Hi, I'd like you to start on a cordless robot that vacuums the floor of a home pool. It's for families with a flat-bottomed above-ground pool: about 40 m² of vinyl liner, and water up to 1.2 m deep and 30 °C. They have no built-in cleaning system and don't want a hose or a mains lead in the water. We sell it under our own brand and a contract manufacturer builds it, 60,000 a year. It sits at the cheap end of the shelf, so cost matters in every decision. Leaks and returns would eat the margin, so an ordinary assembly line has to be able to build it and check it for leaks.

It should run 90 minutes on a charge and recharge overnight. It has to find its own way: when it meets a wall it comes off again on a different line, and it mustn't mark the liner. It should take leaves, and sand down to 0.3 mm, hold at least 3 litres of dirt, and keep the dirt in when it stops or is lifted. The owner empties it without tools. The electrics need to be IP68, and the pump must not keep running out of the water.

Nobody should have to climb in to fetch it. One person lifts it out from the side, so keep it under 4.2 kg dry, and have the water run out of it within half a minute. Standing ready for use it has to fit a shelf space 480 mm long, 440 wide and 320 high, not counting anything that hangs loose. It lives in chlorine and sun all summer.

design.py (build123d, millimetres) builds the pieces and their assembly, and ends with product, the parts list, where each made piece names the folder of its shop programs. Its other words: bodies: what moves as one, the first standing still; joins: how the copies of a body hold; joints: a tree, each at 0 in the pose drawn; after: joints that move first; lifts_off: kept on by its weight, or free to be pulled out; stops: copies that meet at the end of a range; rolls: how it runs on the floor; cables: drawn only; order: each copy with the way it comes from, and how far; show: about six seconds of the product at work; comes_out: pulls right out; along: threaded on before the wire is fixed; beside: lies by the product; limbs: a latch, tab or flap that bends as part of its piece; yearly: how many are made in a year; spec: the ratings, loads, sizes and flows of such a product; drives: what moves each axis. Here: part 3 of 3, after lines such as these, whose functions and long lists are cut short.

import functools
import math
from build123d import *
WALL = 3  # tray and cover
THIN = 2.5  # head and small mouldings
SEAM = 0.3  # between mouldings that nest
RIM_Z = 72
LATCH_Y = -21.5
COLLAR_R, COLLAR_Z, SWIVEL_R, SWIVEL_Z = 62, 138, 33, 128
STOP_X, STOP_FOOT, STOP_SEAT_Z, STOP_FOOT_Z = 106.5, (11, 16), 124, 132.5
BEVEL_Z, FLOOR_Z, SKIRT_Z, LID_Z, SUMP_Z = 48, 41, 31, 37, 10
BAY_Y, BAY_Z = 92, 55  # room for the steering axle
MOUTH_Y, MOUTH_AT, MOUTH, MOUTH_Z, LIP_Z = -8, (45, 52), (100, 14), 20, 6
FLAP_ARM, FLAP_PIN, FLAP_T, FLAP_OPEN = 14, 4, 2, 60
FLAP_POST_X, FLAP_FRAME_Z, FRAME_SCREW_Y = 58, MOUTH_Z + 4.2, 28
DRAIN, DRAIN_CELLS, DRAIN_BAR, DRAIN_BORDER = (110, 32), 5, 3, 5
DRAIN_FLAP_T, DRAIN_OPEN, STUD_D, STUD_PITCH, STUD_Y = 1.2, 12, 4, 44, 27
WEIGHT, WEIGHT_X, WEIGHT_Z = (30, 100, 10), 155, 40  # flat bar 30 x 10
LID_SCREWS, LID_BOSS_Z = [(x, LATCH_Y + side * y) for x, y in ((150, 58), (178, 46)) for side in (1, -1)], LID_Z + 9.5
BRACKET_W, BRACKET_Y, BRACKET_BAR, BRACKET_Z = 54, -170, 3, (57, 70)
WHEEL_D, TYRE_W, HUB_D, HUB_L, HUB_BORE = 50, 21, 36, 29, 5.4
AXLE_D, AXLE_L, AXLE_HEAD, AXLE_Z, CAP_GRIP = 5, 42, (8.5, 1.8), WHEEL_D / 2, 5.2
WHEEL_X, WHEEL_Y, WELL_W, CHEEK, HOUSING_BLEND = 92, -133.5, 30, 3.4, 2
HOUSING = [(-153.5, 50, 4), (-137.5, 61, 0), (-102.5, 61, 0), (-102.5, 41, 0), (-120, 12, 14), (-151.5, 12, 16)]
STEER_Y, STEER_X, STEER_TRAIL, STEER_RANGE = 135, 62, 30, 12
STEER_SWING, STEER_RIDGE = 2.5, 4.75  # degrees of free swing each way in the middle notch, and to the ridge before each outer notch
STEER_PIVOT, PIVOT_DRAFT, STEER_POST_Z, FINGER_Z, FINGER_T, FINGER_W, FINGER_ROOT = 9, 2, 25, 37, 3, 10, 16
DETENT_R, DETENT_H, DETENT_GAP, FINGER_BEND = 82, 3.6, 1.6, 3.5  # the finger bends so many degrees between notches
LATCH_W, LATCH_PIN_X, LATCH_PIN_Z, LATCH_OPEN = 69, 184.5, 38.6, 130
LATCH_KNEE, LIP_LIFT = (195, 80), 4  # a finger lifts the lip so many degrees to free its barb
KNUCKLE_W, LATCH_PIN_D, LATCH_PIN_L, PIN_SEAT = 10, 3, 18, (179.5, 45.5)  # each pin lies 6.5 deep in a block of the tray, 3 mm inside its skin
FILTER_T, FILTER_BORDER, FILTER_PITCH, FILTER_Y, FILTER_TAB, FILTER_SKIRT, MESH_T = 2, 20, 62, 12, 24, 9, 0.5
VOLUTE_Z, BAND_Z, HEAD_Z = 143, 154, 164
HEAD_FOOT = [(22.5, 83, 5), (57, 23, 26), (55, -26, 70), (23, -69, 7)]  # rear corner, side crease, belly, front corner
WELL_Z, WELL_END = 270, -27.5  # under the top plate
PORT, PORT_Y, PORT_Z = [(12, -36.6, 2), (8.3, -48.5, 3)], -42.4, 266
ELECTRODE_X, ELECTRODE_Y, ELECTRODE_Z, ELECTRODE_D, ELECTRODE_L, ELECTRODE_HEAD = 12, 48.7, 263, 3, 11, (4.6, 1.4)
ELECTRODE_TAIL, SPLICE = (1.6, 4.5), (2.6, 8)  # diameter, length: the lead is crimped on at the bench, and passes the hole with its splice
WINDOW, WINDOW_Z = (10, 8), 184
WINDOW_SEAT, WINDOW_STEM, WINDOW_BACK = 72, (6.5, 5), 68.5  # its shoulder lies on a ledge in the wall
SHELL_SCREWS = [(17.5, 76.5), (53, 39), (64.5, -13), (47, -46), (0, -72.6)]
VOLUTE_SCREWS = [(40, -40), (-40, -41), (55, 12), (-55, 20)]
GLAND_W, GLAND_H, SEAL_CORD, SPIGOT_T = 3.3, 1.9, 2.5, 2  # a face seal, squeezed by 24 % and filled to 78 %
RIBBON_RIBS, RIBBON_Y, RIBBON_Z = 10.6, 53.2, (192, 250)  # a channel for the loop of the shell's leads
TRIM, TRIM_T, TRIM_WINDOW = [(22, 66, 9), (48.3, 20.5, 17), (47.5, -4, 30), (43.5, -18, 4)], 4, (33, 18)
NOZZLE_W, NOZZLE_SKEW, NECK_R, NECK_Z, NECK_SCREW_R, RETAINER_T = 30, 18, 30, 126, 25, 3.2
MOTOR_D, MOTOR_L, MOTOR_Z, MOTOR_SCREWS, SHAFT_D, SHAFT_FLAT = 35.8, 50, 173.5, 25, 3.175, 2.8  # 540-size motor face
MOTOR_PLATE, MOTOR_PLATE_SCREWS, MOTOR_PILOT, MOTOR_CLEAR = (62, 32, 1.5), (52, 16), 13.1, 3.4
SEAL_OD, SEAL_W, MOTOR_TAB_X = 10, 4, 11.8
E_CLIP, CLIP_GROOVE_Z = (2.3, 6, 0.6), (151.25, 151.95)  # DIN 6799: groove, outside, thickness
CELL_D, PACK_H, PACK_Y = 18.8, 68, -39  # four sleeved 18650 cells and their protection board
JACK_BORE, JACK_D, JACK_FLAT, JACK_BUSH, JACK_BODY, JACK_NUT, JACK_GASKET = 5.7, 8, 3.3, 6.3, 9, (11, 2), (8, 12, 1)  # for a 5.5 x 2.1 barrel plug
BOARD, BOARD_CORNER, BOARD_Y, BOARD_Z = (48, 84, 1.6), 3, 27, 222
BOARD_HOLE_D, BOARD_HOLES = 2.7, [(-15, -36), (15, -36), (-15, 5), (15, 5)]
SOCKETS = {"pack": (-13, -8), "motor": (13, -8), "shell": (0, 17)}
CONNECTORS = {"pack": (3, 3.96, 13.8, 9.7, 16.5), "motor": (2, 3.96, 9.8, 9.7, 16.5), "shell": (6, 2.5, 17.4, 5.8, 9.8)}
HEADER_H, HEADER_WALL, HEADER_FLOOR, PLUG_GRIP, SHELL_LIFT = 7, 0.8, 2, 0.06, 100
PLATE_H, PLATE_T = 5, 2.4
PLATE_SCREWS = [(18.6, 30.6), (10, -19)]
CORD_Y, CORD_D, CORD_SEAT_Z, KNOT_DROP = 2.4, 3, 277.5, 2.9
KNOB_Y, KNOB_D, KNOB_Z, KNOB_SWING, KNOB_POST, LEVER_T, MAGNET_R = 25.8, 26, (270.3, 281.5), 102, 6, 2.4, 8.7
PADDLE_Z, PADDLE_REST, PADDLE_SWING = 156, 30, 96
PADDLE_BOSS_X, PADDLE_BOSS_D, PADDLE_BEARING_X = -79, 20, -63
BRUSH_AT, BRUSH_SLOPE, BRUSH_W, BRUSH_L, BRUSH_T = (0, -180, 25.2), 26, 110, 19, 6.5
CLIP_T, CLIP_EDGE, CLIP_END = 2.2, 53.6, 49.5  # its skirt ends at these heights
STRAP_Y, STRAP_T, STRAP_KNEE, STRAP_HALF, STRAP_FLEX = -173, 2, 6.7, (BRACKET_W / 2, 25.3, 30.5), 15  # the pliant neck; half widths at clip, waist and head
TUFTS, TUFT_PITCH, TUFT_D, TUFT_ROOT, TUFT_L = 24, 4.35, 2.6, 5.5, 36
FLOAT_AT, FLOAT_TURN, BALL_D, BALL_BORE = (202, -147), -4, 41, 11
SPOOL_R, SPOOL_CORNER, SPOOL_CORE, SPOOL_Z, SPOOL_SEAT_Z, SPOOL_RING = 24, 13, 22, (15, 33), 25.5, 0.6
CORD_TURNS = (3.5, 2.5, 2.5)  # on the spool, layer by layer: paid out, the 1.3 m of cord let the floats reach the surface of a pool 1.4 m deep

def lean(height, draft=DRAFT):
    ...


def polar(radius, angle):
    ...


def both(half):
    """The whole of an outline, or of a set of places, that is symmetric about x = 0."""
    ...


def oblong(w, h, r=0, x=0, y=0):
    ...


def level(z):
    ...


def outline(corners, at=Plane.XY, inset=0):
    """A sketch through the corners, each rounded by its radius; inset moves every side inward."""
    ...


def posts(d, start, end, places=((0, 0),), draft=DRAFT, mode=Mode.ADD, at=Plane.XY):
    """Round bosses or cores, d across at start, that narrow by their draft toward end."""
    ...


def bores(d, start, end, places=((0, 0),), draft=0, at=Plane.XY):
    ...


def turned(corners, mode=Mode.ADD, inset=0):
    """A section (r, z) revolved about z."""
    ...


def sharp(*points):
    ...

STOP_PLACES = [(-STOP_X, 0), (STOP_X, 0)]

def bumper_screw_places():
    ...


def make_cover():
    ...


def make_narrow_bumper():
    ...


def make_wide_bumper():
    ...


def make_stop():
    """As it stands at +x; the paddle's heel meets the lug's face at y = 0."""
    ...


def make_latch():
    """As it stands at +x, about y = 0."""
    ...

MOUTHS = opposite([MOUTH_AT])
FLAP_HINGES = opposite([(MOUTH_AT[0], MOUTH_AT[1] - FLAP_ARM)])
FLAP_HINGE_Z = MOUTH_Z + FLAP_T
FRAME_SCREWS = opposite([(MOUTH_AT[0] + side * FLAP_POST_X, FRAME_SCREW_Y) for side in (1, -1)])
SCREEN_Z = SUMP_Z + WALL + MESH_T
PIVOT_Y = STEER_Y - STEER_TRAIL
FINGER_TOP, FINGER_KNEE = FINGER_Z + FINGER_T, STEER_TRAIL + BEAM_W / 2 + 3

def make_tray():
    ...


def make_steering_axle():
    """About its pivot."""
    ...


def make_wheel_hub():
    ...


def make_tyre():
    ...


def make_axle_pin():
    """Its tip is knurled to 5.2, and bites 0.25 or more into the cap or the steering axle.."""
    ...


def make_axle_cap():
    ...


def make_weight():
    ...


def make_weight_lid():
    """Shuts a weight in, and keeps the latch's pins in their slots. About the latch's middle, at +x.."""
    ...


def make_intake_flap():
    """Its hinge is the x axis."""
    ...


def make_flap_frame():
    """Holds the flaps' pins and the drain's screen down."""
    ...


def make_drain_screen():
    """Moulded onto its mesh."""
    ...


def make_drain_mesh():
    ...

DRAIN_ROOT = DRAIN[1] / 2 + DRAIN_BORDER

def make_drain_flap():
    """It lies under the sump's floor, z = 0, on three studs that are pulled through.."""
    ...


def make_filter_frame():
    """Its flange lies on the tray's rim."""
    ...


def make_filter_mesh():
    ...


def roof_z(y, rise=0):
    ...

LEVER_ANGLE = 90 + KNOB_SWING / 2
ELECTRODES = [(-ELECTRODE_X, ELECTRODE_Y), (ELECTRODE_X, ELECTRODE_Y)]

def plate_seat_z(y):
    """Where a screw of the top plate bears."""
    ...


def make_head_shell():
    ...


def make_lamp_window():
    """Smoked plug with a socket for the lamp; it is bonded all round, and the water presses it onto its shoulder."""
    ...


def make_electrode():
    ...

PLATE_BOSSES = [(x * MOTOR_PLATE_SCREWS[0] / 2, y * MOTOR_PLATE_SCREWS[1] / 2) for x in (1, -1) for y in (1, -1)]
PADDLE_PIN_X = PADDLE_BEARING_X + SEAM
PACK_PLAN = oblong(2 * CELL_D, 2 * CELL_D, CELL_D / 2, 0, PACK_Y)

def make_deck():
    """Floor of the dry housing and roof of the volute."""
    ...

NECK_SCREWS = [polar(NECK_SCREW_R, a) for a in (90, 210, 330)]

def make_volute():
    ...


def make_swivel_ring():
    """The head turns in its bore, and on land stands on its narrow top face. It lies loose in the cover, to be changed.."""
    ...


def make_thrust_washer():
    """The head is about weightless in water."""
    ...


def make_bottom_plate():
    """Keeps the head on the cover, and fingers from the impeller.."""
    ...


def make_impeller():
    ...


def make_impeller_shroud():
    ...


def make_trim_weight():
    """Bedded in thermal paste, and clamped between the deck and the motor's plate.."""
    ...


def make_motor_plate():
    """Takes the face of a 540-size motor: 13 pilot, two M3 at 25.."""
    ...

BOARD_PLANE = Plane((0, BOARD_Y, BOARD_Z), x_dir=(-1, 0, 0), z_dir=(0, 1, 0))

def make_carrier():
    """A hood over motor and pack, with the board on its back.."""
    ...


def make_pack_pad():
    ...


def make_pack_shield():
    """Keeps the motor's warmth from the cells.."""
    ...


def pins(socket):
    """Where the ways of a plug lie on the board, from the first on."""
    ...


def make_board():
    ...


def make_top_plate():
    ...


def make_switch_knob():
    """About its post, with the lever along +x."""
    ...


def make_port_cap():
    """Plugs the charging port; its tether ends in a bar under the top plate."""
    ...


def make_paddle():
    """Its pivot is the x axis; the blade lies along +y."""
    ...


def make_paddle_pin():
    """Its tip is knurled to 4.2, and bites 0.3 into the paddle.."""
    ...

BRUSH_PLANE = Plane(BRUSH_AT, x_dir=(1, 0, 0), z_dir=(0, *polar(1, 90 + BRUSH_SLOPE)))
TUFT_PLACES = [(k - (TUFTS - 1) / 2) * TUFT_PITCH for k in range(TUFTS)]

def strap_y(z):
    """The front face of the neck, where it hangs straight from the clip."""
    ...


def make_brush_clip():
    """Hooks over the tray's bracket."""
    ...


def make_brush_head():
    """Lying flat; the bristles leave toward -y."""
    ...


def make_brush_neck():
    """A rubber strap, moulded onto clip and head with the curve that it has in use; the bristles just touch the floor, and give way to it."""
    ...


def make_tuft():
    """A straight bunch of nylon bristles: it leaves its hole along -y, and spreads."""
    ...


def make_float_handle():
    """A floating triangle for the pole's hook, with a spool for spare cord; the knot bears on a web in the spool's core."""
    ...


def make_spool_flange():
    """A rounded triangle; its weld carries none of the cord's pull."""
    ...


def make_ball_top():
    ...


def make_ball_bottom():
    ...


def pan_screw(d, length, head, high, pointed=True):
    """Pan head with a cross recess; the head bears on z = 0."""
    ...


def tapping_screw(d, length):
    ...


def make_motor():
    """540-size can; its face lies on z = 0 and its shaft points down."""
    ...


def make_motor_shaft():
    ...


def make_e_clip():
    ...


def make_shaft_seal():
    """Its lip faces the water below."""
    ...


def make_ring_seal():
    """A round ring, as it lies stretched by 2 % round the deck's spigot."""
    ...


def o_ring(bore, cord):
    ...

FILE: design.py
def washer(bore, outside, thick):
    with BuildPart() as ring:
        posts(outside, 0, thick, draft=0)
        bores(bore, 0, thick)
    return ring.part


def dowel(d, length, edge):
    with BuildPart() as pin:
        posts(d, 0, length, draft=0)
        chamfer(pin.edges().filter_by(GeomType.CIRCLE), edge)
    return pin.part


def make_pack():
    with BuildPart() as pack:
        extrude(outline(PACK_PLAN), PACK_H, dir=(0, 0, 1))
        fillet(pack.edges().filter_by(Plane.XY), 1)
    return pack.part


def make_jack():
    """Takes a 5.5 x 2.1 barrel plug. It is fitted from behind: its flange seals on z = 0, and the flat of its bush keeps it from turning."""
    r, floor = JACK_D / 2, JACK_BUSH - 9.5
    with BuildPart() as jack:
        turned(sharp((0, JACK_BUSH - 1), (1, JACK_BUSH - 1), (1, floor), (JACK_BORE / 2, floor), (JACK_BORE / 2, JACK_BUSH), (r - 0.3, JACK_BUSH), (r, JACK_BUSH - 0.3), (r, 0),
                     (JACK_GASKET[1] / 2, 0), (JACK_GASKET[1] / 2, -2), (r, -2), (r, -JACK_BODY), (0, -JACK_BODY)))
        extrude(outline(oblong(2, JACK_D, 0, JACK_FLAT + 1), level(JACK_GASKET[2] - 0.3)), JACK_BUSH, dir=(0, 0, 1), mode=Mode.SUBTRACT)
    return jack.part


def make_jack_nut():
    """It is tightened from outside, with a tube spanner of its own diameter whose pegs enter the slots."""
    outside, thick = JACK_NUT
    with BuildPart() as nut:
        add(washer(JACK_D, outside, thick))
        with Locations((0, 0, thick)):
            Box(outside + 1, 1.2, 1.6, mode=Mode.SUBTRACT)
    return nut.part


def make_lamp():
    with BuildPart() as lamp:
        turned(sharp((0, 0), (1.9, 0), (1.9, 1), (1.5, 1), (1.5, 5.2, 1.45), (0, 5.2)))
        with Locations((-1.27, 0, -2), (1.27, 0, -2)):
            Box(0.5, 0.5, 4)
    return lamp.part


def connector(socket):
    """A shrouded header with its plug pushed in."""
    w, d, h = CONNECTORS[socket][2:]
    with BuildPart() as plug:
        extrude(outline(oblong(w, d, 0.3)), 0.6 * h, dir=(0, 0, 1))
        extrude(outline(oblong(w - 2, d - 2.4, 0.3, 0, 0.3)), h, dir=(0, 0, 1))
        extrude(outline(oblong(2.5, 1.6, 0, 0, 1.1 - d / 2)), 0.85 * h, dir=(0, 0, 1))
    return plug.part


def make_shell_plug(grip=PLUG_GRIP):
    """A friction lock holds it in its header."""
    w, d, h = CONNECTORS["shell"][2:]
    with BuildPart() as plug:
        extrude(outline(oblong(w - 2 * HEADER_WALL + grip, d - 2 * HEADER_WALL + grip), level(HEADER_FLOOR)), h - HEADER_FLOOR, dir=(0, 0, 1))
        for u in (4 - w / 2, w / 2 - 4):  # keys
            extrude(outline(oblong(1, 1, 0, u, HEADER_WALL - d / 2 - 0.3), level(HEADER_FLOOR + 1)), h - HEADER_FLOOR - 1, dir=(0, 0, 1))
    return plug.part


def make_shell_header():
    with BuildPart() as header:
        extrude(outline(oblong(*CONNECTORS["shell"][2:4], 0.3)), HEADER_H, dir=(0, 0, 1))
        add(make_shell_plug(0), mode=Mode.SUBTRACT)
    return header.part


def make_knot():
    with BuildPart() as knot:
        Sphere(3.6)
    return knot.part


# Places

UPSIDE_DOWN, HALF_TURN = Rot(180, 0, 0), Rot(0, 0, 180)
TO_PLUS_X = Rot(0, 90, 0)
LATCH_PLACES = [Pos(0, LATCH_Y, 0), Pos(0, LATCH_Y, 0) * HALF_TURN]
WHEELS = [(WHEEL_X, WHEEL_Y), (-WHEEL_X, WHEEL_Y), (STEER_X, STEER_Y), (-STEER_X, STEER_Y)]
CHEEK_OUT = WELL_W / 2 + CHEEK - lean(HOUSING[1][1] + 1 - AXLE_Z - 8, 0.6)
PADDLE_PLACE = Pos(0, 0, PADDLE_Z) * Rot(PADDLE_REST, 0, 0)
KNOB_PLACE = Pos(0, KNOB_Y, 0) * Rot(0, 0, LEVER_ANGLE)
BALL_Z = SPOOL_Z[1] + SPOOL_RING + math.sqrt((BALL_D / 2) ** 2 - 7 ** 2)
LAMP_Y = WINDOW_BACK - 1
JACK_Z = PORT_Z - THIN - 0.8 * JACK_GASKET[2]
SPLICE_Z = ELECTRODE_Z - ELECTRODE_L - SPLICE[1] / 2


def on_board(u, v, height=0):
    return BOARD_PLANE.location * Pos(u, v, BOARD[2] + height)


if __name__ == "__main__":
    stop, latch, flap, weight, weight_lid = make_stop(), make_latch(), make_intake_flap(), make_weight(), make_weight_lid()
    wheel_hub, tyre, axle_pin, axle_cap = make_wheel_hub(), make_tyre(), make_axle_pin(), make_axle_cap()
    electrode, tuft, knot, latch_pin = make_electrode(), make_tuft(), make_knot(), dowel(LATCH_PIN_D, LATCH_PIN_L, 0.3)
    screw, long_screw = tapping_screw(2.9, 9.5), tapping_screw(2.9, 13)
    plate_screw, board_screw, motor_screw = tapping_screw(2.2, 9.5), tapping_screw(2.2, 6.5), pan_screw(3, 5, 5.6, 2.4, False)
    trim_weight, splice = make_trim_weight(), washer(ELECTRODE_TAIL[0], *SPLICE)
    assembly = Compound(children=[
        Location() * make_tray(),  # Tray-1
        *[place * Pos(WEIGHT_X, 0, WEIGHT_Z + WEIGHT[2] / 2) * weight for place in LATCH_PLACES],  # Weight
        *[place * weight_lid for place in LATCH_PLACES],  # Weight lid
        *[Pos(x, y, LID_Z - THIN) * UPSIDE_DOWN * screw for x, y in both(LID_SCREWS)],  # Lid screw
        *[place * latch for place in LATCH_PLACES],  # Latch
        *[place * Pos(LATCH_PIN_X, side * (LATCH_W / 2 - KNUCKLE_W), LATCH_PIN_Z) * Rot(-90 * side, 0, 0) * latch_pin for place in LATCH_PLACES for side in (1, -1)],  # Latch pin
        *[Pos(x, y, FLAP_HINGE_Z) * Rot(0, 0, turn) * flap for (x, y), turn in zip(FLAP_HINGES, (0, 180))],  # Intake flap
        Pos(0, MOUTH_Y, SUMP_Z) * make_drain_flap(),  # Drain flap-1
        Pos(0, MOUTH_Y, SCREEN_Z) * make_drain_screen(),  # Drain screen-1
        Pos(0, MOUTH_Y, SCREEN_Z - MESH_T) * make_drain_mesh(),  # Drain mesh-1
        Pos(0, MOUTH_Y, FLAP_FRAME_Z) * make_flap_frame(),  # Flap frame-1
        *[Pos(x, y, FLAP_FRAME_Z + THIN) * screw for x, y in FRAME_SCREWS],  # Frame screw
        *[Pos(x, y, AXLE_Z) * TO_PLUS_X * wheel_hub for x, y in WHEELS],  # Wheel hub
        *[Pos(x, y, AXLE_Z) * TO_PLUS_X * tyre for x, y in WHEELS],  # Tyre
        *[Pos(side * (WHEEL_X - CHEEK_OUT), WHEEL_Y, AXLE_Z) * Rot(0, -90 * side, 0) * axle_pin for side in (1, -1)],  # Axle pin
        *[Pos(side * (STEER_X + HUB_L / 2 + SEAM), STEER_Y, AXLE_Z) * Rot(0, 90 * side, 0) * axle_pin for side in (1, -1)],  # Axle pin
        *[Pos(side * (WHEEL_X + AXLE_L - CHEEK_OUT - CAP_GRIP), WHEEL_Y, AXLE_Z) * Rot(0, 90 * side, 0) * axle_cap for side in (1, -1)],  # Axle cap
        Pos(0, PIVOT_Y, 0) * make_steering_axle(),  # Steering axle-1
        Pos(0, PIVOT_Y, STEER_POST_Z - 0.8) * washer(3.7, 11, 0.8),  # Pivot washer-1
        Pos(0, PIVOT_Y, STEER_POST_Z - 0.8) * UPSIDE_DOWN * long_screw,  # Pivot screw-1
        Pos(0, 0, RIM_Z) * make_filter_frame(),  # Filter frame-1
        Pos(0, 0, RIM_Z - MESH_T) * make_filter_mesh(),  # Filter mesh-1
        Location() * make_cover(),  # Cover-1
        Location() * make_narrow_bumper(),  # Narrow bumper-1
        HALF_TURN * make_wide_bumper(),  # Wide bumper-1
        *[Pos(x, y, z - WALL) * UPSIDE_DOWN * long_screw for x, y, z in bumper_screw_places()],  # Bumper screw
        *[Rot(0, 0, turn) * stop for turn in (0, 180)],  # Stop
        *[Pos(x, y, STOP_SEAT_Z - WALL) * UPSIDE_DOWN * screw for x, y in STOP_PLACES],  # Stop screw
        Location() * make_swivel_ring(),  # Swivel ring-1
        Pos(0, 0, NECK_Z) * make_thrust_washer(),  # Thrust washer-1
        Pos(0, 0, NECK_Z) * make_bottom_plate(),  # Bottom plate-1
        *[Pos(x, y, NECK_Z - RETAINER_T) * UPSIDE_DOWN * long_screw for x, y in NECK_SCREWS],  # Neck screw
        Location() * make_volute(),  # Volute-1
        *[Pos(x, y, VOLUTE_Z) * UPSIDE_DOWN * long_screw for x, y in VOLUTE_SCREWS],  # Volute screw
        Location() * make_impeller(),  # Impeller-1
        Location() * make_impeller_shroud(),  # Impeller shroud-1
        Pos(0, 0, CLIP_GROOVE_Z[0] + 0.05) * make_e_clip(),  # Impeller clip-1
        Location() * make_deck(),  # Deck-1
        *[Pos(0, 0, HEAD_Z + k * TRIM_T) * trim_weight for k in range(2)],  # Trim weight
        *[Pos(x, y, HEAD_Z - THIN) * UPSIDE_DOWN * long_screw for x, y in both(SHELL_SCREWS)],  # Shell screw
        Pos(0, 0, HEAD_Z + GLAND_H / 2) * make_ring_seal(),  # Ring seal-1
        Pos(0, 0, HEAD_Z) * make_shaft_seal(),  # Shaft seal-1
        Pos(0, 0, MOTOR_Z - MOTOR_PLATE[2]) * make_motor_plate(),  # Motor plate-1
        Pos(0, 0, MOTOR_Z) * make_motor(),  # Motor-1
        Pos(0, 0, MOTOR_Z) * make_motor_shaft(),  # Motor shaft-1
        *[Pos(side * MOTOR_SCREWS / 2, 0, MOTOR_Z - MOTOR_PLATE[2]) * UPSIDE_DOWN * motor_screw for side in (1, -1)],  # Motor screw
        Pos(0, 0, HEAD_Z) * make_pack(),  # Battery pack-1
        Pos(0, PACK_Y + 6.5, HEAD_Z + PACK_H) * make_pack_pad(),  # Pack pad-1
        Pos(0, PACK_Y + CELL_D, MOTOR_Z + MOTOR_L / 2) * Rot(-90, 0, 0) * make_pack_shield(),  # Pack shield-1
        Location() * make_carrier(),  # Carrier-1
        *[Pos(x, y, MOTOR_Z + 2) * screw for x, y in PLATE_BOSSES],  # Carrier screw
        BOARD_PLANE.location * make_board(),  # Board-1
        *[on_board(u, v) * board_screw for u, v in BOARD_HOLES],  # Board screw
        on_board(*SOCKETS["pack"]) * connector("pack"),  # Pack plug-1
        on_board(*SOCKETS["motor"]) * connector("motor"),  # Motor plug-1
        on_board(*SOCKETS["shell"]) * make_shell_header(),  # Shell header-1
        on_board(*SOCKETS["shell"]) * make_shell_plug(),  # Shell plug-1
        Location() * make_head_shell(),  # Head shell-1
        *[Pos(x, y, ELECTRODE_Z) * electrode for x, y in ELECTRODES],  # Electrode
        *[Pos(x, y, SPLICE_Z) * splice for x, y in ELECTRODES],  # Electrode splice
        Location() * make_lamp_window(),  # Lamp window-1
        Pos(0, LAMP_Y, WINDOW_Z) * Rot(-90, 0, 0) * make_lamp(),  # Status lamp-1
        Pos(0, PORT_Y, PORT_Z - THIN - JACK_GASKET[2]) * washer(*JACK_GASKET),  # Socket gasket-1
        Pos(0, PORT_Y, JACK_Z) * make_jack(),  # Charging socket-1
        Pos(0, PORT_Y, PORT_Z) * make_jack_nut(),  # Socket nut-1
        Location() * make_port_cap(),  # Port cap-1
        Pos(0, KNOB_Y, KNOB_Z[0] + 1.3) * o_ring(6, 1.5),  # Friction ring-1
        KNOB_PLACE * make_switch_knob(),  # Switch knob-1
        KNOB_PLACE * Pos(MAGNET_R, 0, KNOB_Z[0]) * dowel(5, 3, 0.2),  # Magnet-1
        Pos(0, CORD_Y, CORD_SEAT_Z - KNOT_DROP) * knot,  # Cord knot-1
        Location() * make_top_plate(),  # Top plate-1
        *[Pos(x, y, plate_seat_z(y)) * plate_screw for x, y in both(PLATE_SCREWS)],  # Plate screw
        PADDLE_PLACE * make_paddle(),  # Paddle-1
        Pos(PADDLE_PIN_X, 0, PADDLE_Z) * TO_PLUS_X * make_paddle_pin(),  # Paddle pin-1
        Location() * make_brush_clip(),  # Brush clip-1
        Location() * make_brush_neck(),  # Brush neck-1
        BRUSH_PLANE.location * make_brush_head(),  # Brush head-1
        *[BRUSH_PLANE.location * Pos(x, -BRUSH_L, 0) * tuft for x in TUFT_PLACES],  # Tuft
        Pos(*FLOAT_AT, 0) * Rot(0, 0, FLOAT_TURN) * make_float_handle(),  # Float handle-1
        Pos(*FLOAT_AT, 0) * Rot(0, 0, FLOAT_TURN) * make_spool_flange(),  # Spool flange-1
        Pos(*FLOAT_AT, SPOOL_SEAT_Z - KNOT_DROP) * knot,  # Cord knot-2
        Pos(*FLOAT_AT, BALL_Z) * make_ball_top(),  # Ball top-1
        Pos(*FLOAT_AT, BALL_Z) * UPSIDE_DOWN * make_ball_bottom(),  # Ball bottom-1
    ])


# The product

BLACK, WHITE, ORANGE, GREY = "#161616 plastic", "#f1f1ee plastic", "#f0580f plastic", "#4f5a63 plastic"
MADE = {
    "Tray": ("ABS", WHITE), "Cover": ("ABS", BLACK), "Narrow bumper": ("ABS", BLACK), "Wide bumper": ("ABS", BLACK),
    "Stop": ("ABS", ORANGE), "Latch": ("ABS", ORANGE), "Weight": ("mild steel S235", "dark grey paint"), "Weight lid": ("ABS", WHITE),
    "Intake flap": ("ABS", BLACK), "Flap frame": ("ABS", BLACK), "Steering axle": ("ABS", WHITE),
    "Drain screen": ("ABS", GREY), "Drain mesh": ("fabric", "light grey fabric"), "Drain flap": ("silicone", "black rubber"),
    "Wheel hub": ("PP", BLACK), "Tyre": ("TPE", "black rubber"), "Axle pin": ("stainless steel 316", "stainless steel"), "Axle cap": ("PP", WHITE),
    "Filter frame": ("ABS", GREY), "Filter mesh": ("fabric", "light grey fabric"),
    "Swivel ring": ("HDPE", WHITE), "Thrust washer": ("HDPE", WHITE), "Trim weight": ("mild steel S235", "zinc steel"),
    "Bottom plate": ("ABS", WHITE), "Volute": ("ABS", ORANGE), "Deck": ("ABS", WHITE), "Head shell": ("ABS", WHITE),
    "Impeller": ("ABS", GREY), "Impeller shroud": ("ABS", GREY), "Motor plate": ("galvanised steel DX51D", "zinc steel"), "Carrier": ("ABS V0", GREY),
    "Pack pad": ("foam", "black foam"), "Pack shield": ("foam", "black foam"),
    "Board": ("FR4", "green"), "Electrode": ("stainless steel 316", "stainless steel"), "Lamp window": ("PC", "#5a524e plastic"),
    "Top plate": ("ABS", ORANGE), "Switch knob": ("ABS", WHITE), "Port cap": ("silicone", "#f0580f rubber"),
    "Paddle": ("PP", WHITE), "Paddle pin": ("stainless steel 316", "stainless steel"), "Brush clip": ("ABS", GREY), "Brush head": ("ABS", GREY),
    "Brush neck": ("TPE", "#4f5a63 rubber"), "Float handle": ("PP", WHITE), "Spool flange": ("PP", WHITE), "Ball top": ("HDPE", ORANGE), "Ball bottom": ("HDPE", ORANGE),
}
STAINLESS = {"material": "stainless steel A4", "finish": "stainless steel"}
MOTOR = "brushed DC motor 545 with long flatted and grooved shaft, 7.4 V, 17 W, 2400 rpm at 40 mN m"
NYLON = {"material": "PA6", "finish": WHITE}
BOUGHT = {
    **{f"{name} screw": {"bought": "TAPPING 2.9x9.5", **STAINLESS} for name in ("Lid", "Frame", "Stop", "Carrier")},
    **{f"{name} screw": {"bought": "TAPPING 2.9x13", **STAINLESS} for name in ("Pivot", "Bumper", "Neck", "Volute", "Shell")},
    "Plate screw": {"bought": "TAPPING 2.2x9.5", **STAINLESS},
    "Board screw": {"bought": "TAPPING 2.2x6.5", **STAINLESS},
    "Motor screw": {"bought": "ISO7045 M3x5", **STAINLESS},  # with a locking patch
    "Impeller clip": {"bought": "DIN6799 2.3", **STAINLESS},
    "Latch pin": {"bought": "grooved pin ISO 8745, 3 x 18", "grams": 1, **STAINLESS},
    "Pivot washer": {"bought": "large washer ISO7093 M3.5, 11 x 0.8", "grams": 0.5, **STAINLESS},
    "Motor": {"bought": MOTOR, "material": "steel", "finish": "zinc steel", "grams": 168,
              "threads": [{"male": False, "d": 3, "pitch": 0.5, "from": [x, 0, 0], "to": [x, 0, 4.5]} for x in (-MOTOR_SCREWS / 2, MOTOR_SCREWS / 2)]},
    "Motor shaft": {"bought": MOTOR, "grams": 2, **STAINLESS},
    "Shaft seal": {"bought": "rotary shaft seal 3.175 x 10 x 4, greased", "material": "rubber NBR", "finish": "black rubber", "grams": 0.4},
    "Ring seal": {"bought": "O-ring of 2.5 mm cord, 120 bore, EPDM 50 Shore A", "material": "rubber EPDM", "finish": "black rubber", "grams": 2.2},
    "Friction ring": {"bought": "ORING 6x1.5", "material": "rubber EPDM"},
    "Battery pack": {"bought": "lithium-ion pack 2S2P of 18650 cells, 7.4 V 4000 mAh, with protection board and thermistor",
                     "material": "lithium-ion cells", "finish": "#1f5fc4 plastic", "grams": 195},
    "Pack plug": {"bought": "JST VH three-pin shrouded header and plug, 10 A", "grams": 1.8, **NYLON},
    "Motor plug": {"bought": "JST VH two-pin shrouded header and plug, 10 A", "grams": 1.3, **NYLON},
    "Shell header": {"bought": "JST XH six-pin header, 3 A", "grams": 0.6, **NYLON},
    "Shell plug": {"bought": "JST XH six-way plug with crimped contacts, 3 A", "grams": 0.6, **NYLON},
    "Electrode splice": {"bought": "bare butt splice for 0.5 to 1.5 mm2, bore 1.6, 8 long", "material": "copper", "finish": "tin", "grams": 0.2},
    "Status lamp": {"bought": "LED 3", "finish": "#3070ff plastic"},
    "Charging socket": {"bought": "sealed DC socket for a 5.5 x 2.1 plug, 24 V 3 A, rear-mounted, flatted M8x0.75 bush, potted leads", "material": "PA6", "finish": BLACK, "grams": 2.5,
                        "threads": [{"male": True, "d": JACK_D, "pitch": 0.75, "from": [0, 0, JACK_BUSH], "to": [0, 0, 1]}]},
    "Socket gasket": {"bought": "flat sealing washer 8 x 12 x 1, EPDM", "material": "rubber EPDM", "finish": "black rubber", "grams": 0.1},
    "Socket nut": {"bought": "slotted round panel nut M8x0.75, 11 wide, 2 thick, stainless", "grams": 0.7, **STAINLESS,
                   "threads": [{"male": False, "d": JACK_D, "pitch": 0.75, "from": [0, 0, 0], "to": [0, 0, JACK_NUT[1]]}]},
    "Magnet": {"bought": "MAGNET 5x3"},  # epoxy-coated
    "Cord knot": {"bought": "stopper knot in the 3 mm PP cord", "material": "PP cord", "finish": WHITE, "grams": 0.2},
    "Tuft": {"bought": "tuft of nylon bristles, stapled", "material": "nylon bristle", "finish": "#e9e9e6 plastic", "grams": 0.2},
}


def copies(name, count):
    return [f"{name}-{k}" for k in range(1, count + 1)]


def put(names, way=None, travel=None, **more):
    step = {"put": [names] if isinstance(names, str) else names, **more}
    return {**step, "from": way, "travel": travel} if way else step


def hinge(name, on, moves, at, axis, **more):
    return {"name": name, "type": "hinge", "on": on, "moves": moves, "at": list(at), "axis": axis, **more}


def lead(d, finish, corners):
    """A lead in the head: it runs straight from corner to corner, and each bend has a radius of over three diameters."""
    points = [Vector(p) for p in corners]
    ways = [(b - a).normalized() for a, b in zip(points, points[1:])]
    through = [(points[0], ways[0])]
    for point, come, go in zip(points[1:], ways, ways[1:]):
        half = math.radians(come.get_angle(go)) / 2
        leg = max(3.4 * d * math.tan(half), 2)
        middle = point + (go - come).normalized() * leg * math.tan(half / 2)
        through += [(point - come * leg, come), (middle, (come + go).normalized()), (point + go * leg, go)]
    return {"d": d, "finish": finish, "through": [["head", list(p), list(way)] for p, way in (*through, (points[-1], ways[-1]))]}


def plug_end(socket, way, rise):
    """The last three corners of a lead, which comes from above or below and turns square into its plug."""
    (u, v), high = pins(socket)[way], CONNECTORS[socket][-1]
    return [tuple(on_board(u, v + up, high + out).position) for up, out in ((rise, 6), (0, 6), (0, 0))]


def wiring():
    """The shell's six leads are one ribbon. Its loop lets the shell stand up while it is plugged, and then folds into the channel on the rear wall;
    above the loop the leads are stuck to the shell with dabs of silicone."""
    top, tabs, jack = HEAD_Z + PACK_H, MOTOR_Z + MOTOR_L + 6, JACK_Z - JACK_BODY
    for way, (d, colour) in enumerate(((1.6, "red rubber"), (1.6, "black rubber"), (1.2, "white rubber"))):  # the third is the thermistor's
        x, z = 7 - 3 * way, 238.5 + 2 * way
        yield lead(d, colour, [(x, -47, top), (x, -47, z), (28, 12, z), (28, 34, z - 4), *plug_end("pack", way, 11 + 2 * way)])
    for way, colour in enumerate(("red rubber", "black rubber")):
        x, z = MOTOR_TAB_X * (1 - 2 * way), 242 - 2.2 * way
        yield lead(1.6, colour, [(x, 0, tabs), (x, 0, z), (-28, 14, z), (-28, 34, z - 4), *plug_end("motor", way, 14 - 2 * way)])
    for way, part in enumerate(("electrode", "socket", "socket", "lamp", "lamp", "electrode")):
        x = 1.3 * (2.5 - way)
        loop = [(x, 52, 232), (x, 62, RIBBON_Z[0] - 2), (x, 44.4, RIBBON_Z[0] - 2)]
        if part == "electrode":
            tail = math.copysign(ELECTRODE_X, x)
            start = [(tail, ELECTRODE_Y, SPLICE_Z + 1), (tail, ELECTRODE_Y, SPLICE_Z - 7), *loop]
        elif part == "socket":
            tag, z = 3 * (1.5 - way), 244.5 + 1.8 * way
            start = [(tag, PORT_Y, jack), (tag, PORT_Y, z), (27, -3, z + 1), (27, 33, z + 3), (x, 51, z + 3), *loop]
        else:
            start = [(2.54 * (3.5 - way), LAMP_Y - 4, WINDOW_Z), (x, 44.4, WINDOW_Z)]
        yield lead(1.2, "grey rubber", [*start, (x, 44.4, BOARD_Z - 6), *plug_end("shell", way, -8)])


def cord():
    """It is knotted under the top plate and under the web in the spool's core; its spare length is wound on the spool."""
    x, y = FLOAT_AT
    plate, ball = roof_z(CORD_Y, PLATE_H), BALL_Z + BALL_D / 2
    line = [(0, CORD_Y, CORD_SEAT_Z - KNOT_DROP), (0, CORD_Y, plate - 4), (0, CORD_Y, plate + 1.5), (10, -4, plate + 11), (55, -38, 275), (112, -83, 215), (168, -125, 135),
            (x - 5, y + 3, ball + 20), (x, y, ball + 3), (x, y, BALL_Z), (x, y, SPOOL_SEAT_Z - KNOT_DROP), (x, y, SPOOL_Z[0] + 4)]
    tail = [(1.5, 20, 8), (6, 20, 3.6), (11.5, 22, 3.6), (14.3, 26, 8), (17.5, 34, 12.2), (19.3, 50, 16), (17.5, 75, 19)]  # radius, angle, height
    turns, angle, z = [], 125, SPOOL_Z[0] + 3.7
    for layer, count in enumerate(CORD_TURNS):  # the layers climb and fall in turn
        for _ in range(round(8 * count)):
            turns.append((SPOOL_CORE / 2 + 0.5 + CORD_D * (layer + 0.5), angle, z))
            angle, z = angle + 45, z + (-1) ** layer * CORD_D / 8
    line += [tuple(Vector(x, y, z) + Vector(polar(r, angle))) for r, angle, z in tail + turns]
    ways = [(Vector(line[min(k + 1, len(line) - 1)]) - Vector(line[max(k - 1, 0)])).normalized() for k in range(len(line))]
    bodies = ["head"] * 3 + ["cover"] * 5 + ["frame"] * (len(line) - 8)
    yield {"d": CORD_D, "finish": WHITE, "through": [[body, list(p), list(way)] for body, p, way in zip(bodies, line, ways)]}


X, Y, Z = [1, 0, 0], [0, 1, 0], [0, 0, 1]
LEFT, FRONT, DOWN = [-1, 0, 0], [0, -1, 0], [0, 0, -1]
WHEEL_NAMES = ["right wheel", "left wheel", "right steering wheel", "left steering wheel"]
SIDES = (("right", 1, 1), ("left", 2, -1))
PLUGS = ["Pack plug-1", "Motor plug-1", "Shell header-1"]
ON_SHELL = ["Head shell-1", *copies("Electrode", 2), *copies("Electrode splice", 2), "Lamp window-1", "Status lamp-1", "Socket gasket-1", "Charging socket-1", "Socket nut-1"]
TUFT_WAY = list(-BRUSH_PLANE.y_dir)

product = {
    "name": "Cordless jet-driven pool floor cleaner",
    "yearly": 60000,
    "pieces": {**{name: {"folder": name.lower().replace(" ", "_"), "material": material, "finish": finish} for name, (material, finish) in MADE.items()}, **BOUGHT},
    "bodies": {
        "frame": ["Tray-1"],
        "cover": ["Cover-1", "Narrow bumper-1", "Wide bumper-1", *copies("Bumper screw", 6), *copies("Stop", 2), *copies("Stop screw", 2), "Swivel ring-1"],
        "head": ["Volute-1", "Thrust washer-1", "Bottom plate-1", *copies("Trim weight", 2), *copies("Neck screw", 3), *copies("Volute screw", 4), "Deck-1", *copies("Shell screw", 9),
                 "Ring seal-1", "Shaft seal-1", "Motor plate-1", "Motor-1", *copies("Motor screw", 2), "Battery pack-1", "Pack pad-1", "Pack shield-1", "Carrier-1",
                 *copies("Carrier screw", 4), "Board-1", *copies("Board screw", 4), *PLUGS, "Shell plug-1", *ON_SHELL,
                 "Port cap-1", "Friction ring-1", "Cord knot-1", "Top plate-1", *copies("Plate screw", 4)],
        "impeller": ["Motor shaft-1", "Impeller-1", "Impeller shroud-1", "Impeller clip-1"],
        "paddle": ["Paddle-1", "Paddle pin-1"],
        "knob": ["Switch knob-1", "Magnet-1"],
        "steering": ["Steering axle-1", "Axle pin-3", "Axle pin-4"],
        **{name: [f"Wheel hub-{k}", f"Tyre-{k}"] for k, name in enumerate(WHEEL_NAMES, 1)},
        **{f"{side} latch": [f"Latch-{k}", f"Latch pin-{2 * k - 1}", f"Latch pin-{2 * k}"] for side, k, _ in SIDES},
        "rear flap": ["Intake flap-1"],
        "front flap": ["Intake flap-2"],
    },
    "joins": [
        *[[f"Tyre-{k}", f"Wheel hub-{k}", "overmould"] for k in range(1, 5)],
        *[[f"Axle cap-{k}", f"Axle pin-{k}", "press"] for k in (1, 2)],
        *[[f"Axle pin-{k}", "Steering axle-1", "press"] for k in (3, 4)],
        *[[f"Latch pin-{k}", f"Latch-{(k + 1) // 2}", "press"] for k in range(1, 5)],
        ["Filter frame-1", "Filter mesh-1", "overmould"],
        ["Filter frame-1", "Tray-1", "rests"],
        ["Drain screen-1", "Drain mesh-1", "overmould"],
        ["Drain flap-1", "Tray-1", "snap"],
        ["Impeller-1", "Motor shaft-1", "press"],
        ["Impeller clip-1", "Motor shaft-1", "snap"],
        ["Impeller shroud-1", "Impeller-1", "weld"],  # every weld is ultrasonic
        ["Shaft seal-1", "Deck-1", "press"],
        *[[name, "Head shell-1", "glue"] for name in copies("Electrode", 2)],  # potted
        *[[f"Electrode splice-{k}", f"Electrode-{k}", "crimp"] for k in (1, 2)],
        ["Lamp window-1", "Head shell-1", "glue"],
        ["Status lamp-1", "Lamp window-1", "glue"],
        ["Port cap-1", "Charging socket-1", "press"],
        *[[name, "Battery pack-1", "glue"] for name in ("Pack pad-1", "Pack shield-1")],
        *[[name, "Board-1", "solder"] for name in PLUGS],
        ["Shell plug-1", "Shell header-1", "press"],
        ["Magnet-1", "Switch knob-1", "glue"],
        ["Paddle pin-1", "Paddle-1", "press"],
        ["Brush clip-1", "Tray-1", "snap"],
        *[["Brush neck-1", name, "overmould"] for name in ("Brush clip-1", "Brush head-1")],
        *[[name, "Brush head-1", "press"] for name in copies("Tuft", TUFTS)],  # each is driven in with a wire staple
        ["Spool flange-1", "Float handle-1", "weld"],
        ["Ball top-1", "Ball bottom-1", "weld"],
        ["Ball bottom-1", "Spool flange-1", "rests"],  # in the pool it slides on the cord
    ],
    "joints": [
        *[hinge(f"{side} latch", "frame", f"{side} latch", (way * LATCH_PIN_X, LATCH_Y, LATCH_PIN_Z), [0, way, 0], range=[0, LATCH_OPEN],
                after={f"{side} lip": LIP_LIFT}, holds_by=[f"Latch-{k}", "Cover-1"]) for side, k, way in SIDES],
        # once unlatched the cover is lifted off by hand, along no guide
        {"name": "cover", "type": "slide", "on": "frame", "moves": "cover", "at": [0, 0, RIM_Z], "axis": Z, "range": [0, 60], "lifts_off": True, "comes_out": True,
         "after": {"right latch": LATCH_OPEN, "left latch": LATCH_OPEN}},
        # the skewed jet turns the head anticlockwise, until the heel meets a stop; at a wall the paddle rises and lets it go
        hinge("swivel", "cover", "head", (0, 0, COLLAR_Z), Z, after={"paddle": 70}, holds_by="load"),
        hinge("impeller", "head", "impeller", (0, 0, MOTOR_Z), DOWN),
        hinge("paddle", "head", "paddle", (PADDLE_BOSS_X, 0, PADDLE_Z), X, range=[0, PADDLE_SWING], holds_by="load"),
        hinge("switch", "head", "knob", (0, KNOB_Y, WELL_Z), DOWN, range=[0, KNOB_SWING], holds_by=["Friction ring-1", "Switch knob-1"]),
        hinge("steering", "frame", "steering", (0, PIVOT_Y, BAY_Z), Z, range=[-STEER_RANGE, STEER_RANGE], after={"steering finger": FINGER_BEND}, holds_by=["Steering axle-1", "Tray-1"]),
        *[hinge(name, "steering" if y == STEER_Y else "frame", name, (x, y, AXLE_Z), X) for name, (x, y) in zip(WHEEL_NAMES, WHEELS)],
        hinge("rear flap", "frame", "rear flap", (*FLAP_HINGES[0], FLAP_HINGE_Z), X, range=[0, FLAP_OPEN], holds_by="load"),
        hinge("front flap", "frame", "front flap", (*FLAP_HINGES[1], FLAP_HINGE_Z), LEFT, range=[0, FLAP_OPEN], holds_by="load"),
    ],

    "limbs": [
        *[{"name": f"{side} lip", "of": f"Latch-{k}", "box": [[160, -40, LATCH_KNEE[1]], [200, 40, 105]],
           "at": [way * LATCH_KNEE[0], LATCH_Y, LATCH_KNEE[1]], "axis": [0, way, 0], "range": [0, LIP_LIFT]} for side, k, way in SIDES],
        {"name": "steering finger", "of": "Steering axle-1", "box": [[-9, FINGER_KNEE, FINGER_Z - 1], [9, DETENT_R + 10, FINGER_Z + 8]],
         "at": [0, PIVOT_Y + FINGER_KNEE, FINGER_Z + FINGER_T / 2], "axis": LEFT, "range": [0, FINGER_BEND]},
        {"name": "drain", "of": "Drain flap-1", "box": [[-DRAIN[0], -DRAIN[1], -2], [DRAIN[0], DRAIN_ROOT, 1]],
         "at": [0, MOUTH_Y + DRAIN_ROOT, SUMP_Z - DRAIN_FLAP_T / 2], "axis": X, "range": [0, DRAIN_OPEN]},
        {"name": "brush", "of": "Brush neck-1", "box": [[-BRUSH_W, -220, 0], [BRUSH_W, BRACKET_Y, CLIP_END - 3]], "with": ["Brush head-1", *copies("Tuft", TUFTS)],
         "at": [0, strap_y(CLIP_END - 3) + STRAP_T / 2, CLIP_END - 3], "axis": LEFT, "range": [0, STRAP_FLEX]},
    ],
    "stops": [
        *[{"joint": "paddle", "at": at, "between": ["Paddle-1", "Deck-1"]} for at in (0, PADDLE_SWING)],
        *[{"joint": "switch", "at": at, "between": ["Switch knob-1", "Head shell-1"]} for at in (0, KNOB_SWING)],
        *[{"joint": "steering", "at": at, "between": ["steering finger", "Tray-1"]} for at in (-STEER_RANGE, STEER_RANGE)],
        *[{"joint": f"{side} latch", "at": LATCH_OPEN, "between": [f"Latch-{k}", f"Weight lid-{k}"]} for side, k, _ in SIDES],
        *[{"joint": name, "at": at, "between": [f"Intake flap-{k}", other]} for k, name in ((1, "rear flap"), (2, "front flap")) for at, other in ((0, "Tray-1"), (FLAP_OPEN, "Flap frame-1"))],
    ],
    "drives": [{"joint": "impeller", "by": ["Motor-1", "Motor shaft-1"], "rated": 0.04, "peak": 0.16, "speed": 14400, "brake": False}],
    "rolls": {"along": FRONT, "wheels": [[name, f"Tyre-{k}"] for k, name in enumerate(WHEEL_NAMES, 1)]},  # the jet drives it, and no wheel
    "beside": ["Float handle-1", "Spool flange-1", "Ball top-1", "Ball bottom-1"],
    # Pack rail: 7.4 V, 2.3 A running and 8 A stalled, through the board's fuse to the motor's transistor Q1 (pack and motor leads, 0.75 mm2).
    # U2 pulses Q1 so that the pump keeps its speed while the pack runs down.
    # Logic rail: 5 V, 20 mA, from regulator U1, fed by the charger or through the reed switch; the knob's magnet closes that, and turning it off cuts the drive.
    # Charge rail: 8.4 V, 1 A, from a lithium charger at the socket, through the transistors Q2 and Q3 and the fuse to the pack (ribbon).
    # They drop 0.1 V at 1 A and nothing at the end, so the cells fill; U2 turns them on only for a charger, so the socket is dead in water.
    # The electrodes (ribbon) and the pack's thermistor (pack lead) reach analogue inputs of U2, which stops charge or pump when the cells are hot; the lamp hangs on an output (ribbon).
    "cables": [*wiring(), *cord()],
    "order": [
        put("Tray-1"),
        put("Drain flap-1", DOWN, 15),
        {"group": "drain", "steps": [put("Drain mesh-1"), put("Drain screen-1", Z, 20)]},
        put("@drain", Z, 60),
        put(copies("Intake flap", 2), Z, 50),
        put("Flap frame-1", Z, 50),
        put(copies("Frame screw", 4), Z, 15),
        *[{"group": name, "steps": [put(f"Wheel hub-{k}"), put(f"Tyre-{k}", X, 30)]} for k, name in enumerate(WHEEL_NAMES, 1)],
        *[step for side, k, way in SIDES for step in (put(f"@{side} wheel", DOWN, 60), put(f"Axle pin-{k}", [-way, 0, 0], 50), put(f"Axle cap-{k}", [way, 0, 0], 10))],
        {"group": "steering", "steps": [put("Steering axle-1"), *[step for side, k, way in SIDES for step in (
            put(f"@{side} steering wheel", [way, 0, 0], 30), put(f"Axle pin-{k + 2}", [way, 0, 0], 50))]]},
        put("@steering", DOWN, 50),
        put("Pivot washer-1", DOWN, 30),
        put("Pivot screw-1", DOWN, 30),
        {"group": "filter", "steps": [put("Filter mesh-1"), put("Filter frame-1", Z, 20)]},
        put("@filter", Z, 30),
        {"group": "motor", "steps": [put("Motor plate-1"), put(["Motor-1", "Motor shaft-1"], Z, 30), put(copies("Motor screw", 2), DOWN, 10)]},
        {"group": "pack", "steps": [put("Battery pack-1"), put("Pack pad-1", Z, 10), put("Pack shield-1", Y, 10)]},
        {"group": "board", "steps": [put("Board-1"), put(PLUGS, Y, 10)]},
        {"group": "shell", "steps": [
            put("Head shell-1"),
            *[step for k in (1, 2) for step in ({"group": f"electrode {k}", "steps": [put(f"Electrode-{k}"), put(f"Electrode splice-{k}", DOWN, 10)]}, put(f"@electrode {k}", Z, 25))],
            put("Lamp window-1", Y, 20), put("Status lamp-1", FRONT, 10),
            {"group": "socket", "steps": [put("Charging socket-1"), put("Socket gasket-1", Z, 10)]}, put("@socket", DOWN, 30), put("Socket nut-1", Z, 15)]},
        {"group": "impeller", "steps": [put("Impeller-1"), put("Impeller shroud-1", DOWN, 10)]},
        {"group": "knob", "steps": [put("Switch knob-1"), put("Magnet-1", DOWN, 10)]},
        {"group": "head", "steps": [
            put("Deck-1"), put("Shaft seal-1", Z, 10), put("Trim weight-1", Z, 15), put("Trim weight-2", Z, 15), put("@motor", Z, 30),
            put("@pack", Z, 70), put("Carrier-1", Z, 70), put(copies("Carrier screw", 4), Z, 70),
            put("@board", Y, 15), put(copies("Board screw", 4), Y, 15), put("Ring seal-1", Z, 110), put("@shell", Z, 120),
            # a nest holds the shell up while its one plug goes in
            put("Shell plug-1", Y, 10, aside={name: [0, 0, SHELL_LIFT] for name in ON_SHELL}), put(copies("Shell screw", 9), DOWN, 20),
            # an anvil from below backs the pin's head, and the paddle is pressed on from outside
            put("Paddle pin-1", X, 40), put("Paddle-1", LEFT, 25), put("@impeller", DOWN, 20), put("Impeller clip-1", path=[[-5, 0, 0], [0, 0, -15]]),
            put("Volute-1", DOWN, 25), put(copies("Volute screw", 4), DOWN, 15),
            put("Friction ring-1", Z, 15), put("@knob", Z, 20), put("Port cap-1", Z, 20), put("Cord knot-1", Z, 15), put("Top plate-1", Z, 20), put(copies("Plate screw", 4), Z, 15)]},
        {"group": "retainer", "steps": [put("Bottom plate-1"), put("Thrust washer-1", Z, 10)]},
        {"group": "cover", "steps": [
            put("Cover-1"), put(["Narrow bumper-1", "Wide bumper-1"], Z, 40), put(copies("Bumper screw", 6), DOWN, 20), put(copies("Stop", 2), Z, 15), put(copies("Stop screw", 2), DOWN, 15),
            put("Swivel ring-1", Z, 15), put("@head", Z, 40), put("@retainer", DOWN, 15), put(copies("Neck screw", 3), DOWN, 20)]},
        put("@cover", Z, 60),
        *[step for side, k, way in SIDES for step in (
            {"group": f"{side} latch", "steps": [put(f"Latch-{k}"), put(f"Latch pin-{2 * k - 1}", [0, way, 0], 15), put(f"Latch pin-{2 * k}", [0, -way, 0], 15)]},
            put(f"@{side} latch", DOWN, 15, turn={"at": [way * LATCH_PIN_X, LATCH_Y, LATCH_PIN_Z], "axis": [0, way, 0], "angle": LATCH_OPEN / 2}))],
        put(copies("Weight", 2), DOWN, 30),
        put(copies("Weight lid", 2), DOWN, 20),
        put(copies("Lid screw", 8), DOWN, 15),
        {"group": "brush", "steps": [put("Brush neck-1"), put("Brush head-1", list(BRUSH_PLANE.z_dir), 15), put("Brush clip-1", Z, 15),
                                     *[put(copies("Tuft", TUFTS)[k::2], TUFT_WAY, 10) for k in (0, 1)]]},
        put("@brush", Z, 20),
        {"group": "handle", "steps": [put("Float handle-1"), put("Spool flange-1", Z, 10), put("Cord knot-2", DOWN, 30)]},
        put("@handle", X, 60),
        {"group": "ball", "steps": [put("Ball bottom-1"), put("Ball top-1", Z, 10)]},
        put("@ball", Z, 30),
    ],
    "show": [
        {"move": {"switch": KNOB_SWING}, "seconds": 0.5},
        {"light": True, "move": {"impeller": 720, "rear flap": 50, "front flap": 50, "steering": -STEER_SWING}, "seconds": 0.5},
        {"move": {"roll": 300, "impeller": 2880}, "seconds": 1.5, "steady": True},
        {"move": {"paddle": 70, "impeller": 3600}, "seconds": 0.5},
        {"move": {"swivel": 170, "steering": STEER_SWING, "impeller": 5040}, "seconds": 1.1},
        {"move": {"swivel": 180, "paddle": 0, "impeller": 5760}, "seconds": 0.5},
        {"move": {"roll": 0, "impeller": 7920}, "seconds": 1.5, "steady": True},
    ],
    "spec": {
        "size": [393, None, 285], "grams": 3700, "volts": 7.4, "watts": 17, "ip": 68, "run_hours": 1.5,
        "flows": [{"of": "water", "bar": 0.1, "in": [*MOUTHS[0], SUMP_Z], "out": [30, 40, RIM_Z - 6], "open": {"rear flap": FLAP_OPEN, "front flap": FLAP_OPEN}, "bore": 8},
                  {"of": "water", "bar": 0.1, "in": [30, 40, RIM_Z + 6], "out": [0, HEAD_FOOT[0][1] - 3, BAND_Z], "bore": 6},
                  {"of": "water", "bar": 0.01, "in": [0, MOUTH_Y, SUMP_Z + WALL / 2], "out": [0, MOUTH_Y - DRAIN[1], SUMP_Z / 2], "open": {"drain": DRAIN_OPEN}, "shut": {"drain": 0}, "bore": 2}],
        "loads": [{"on": "Top plate-1", "newtons": 120, "way": Z}],  # the cord lifts the robot before its 8.4 litres of water have drained
    },
}
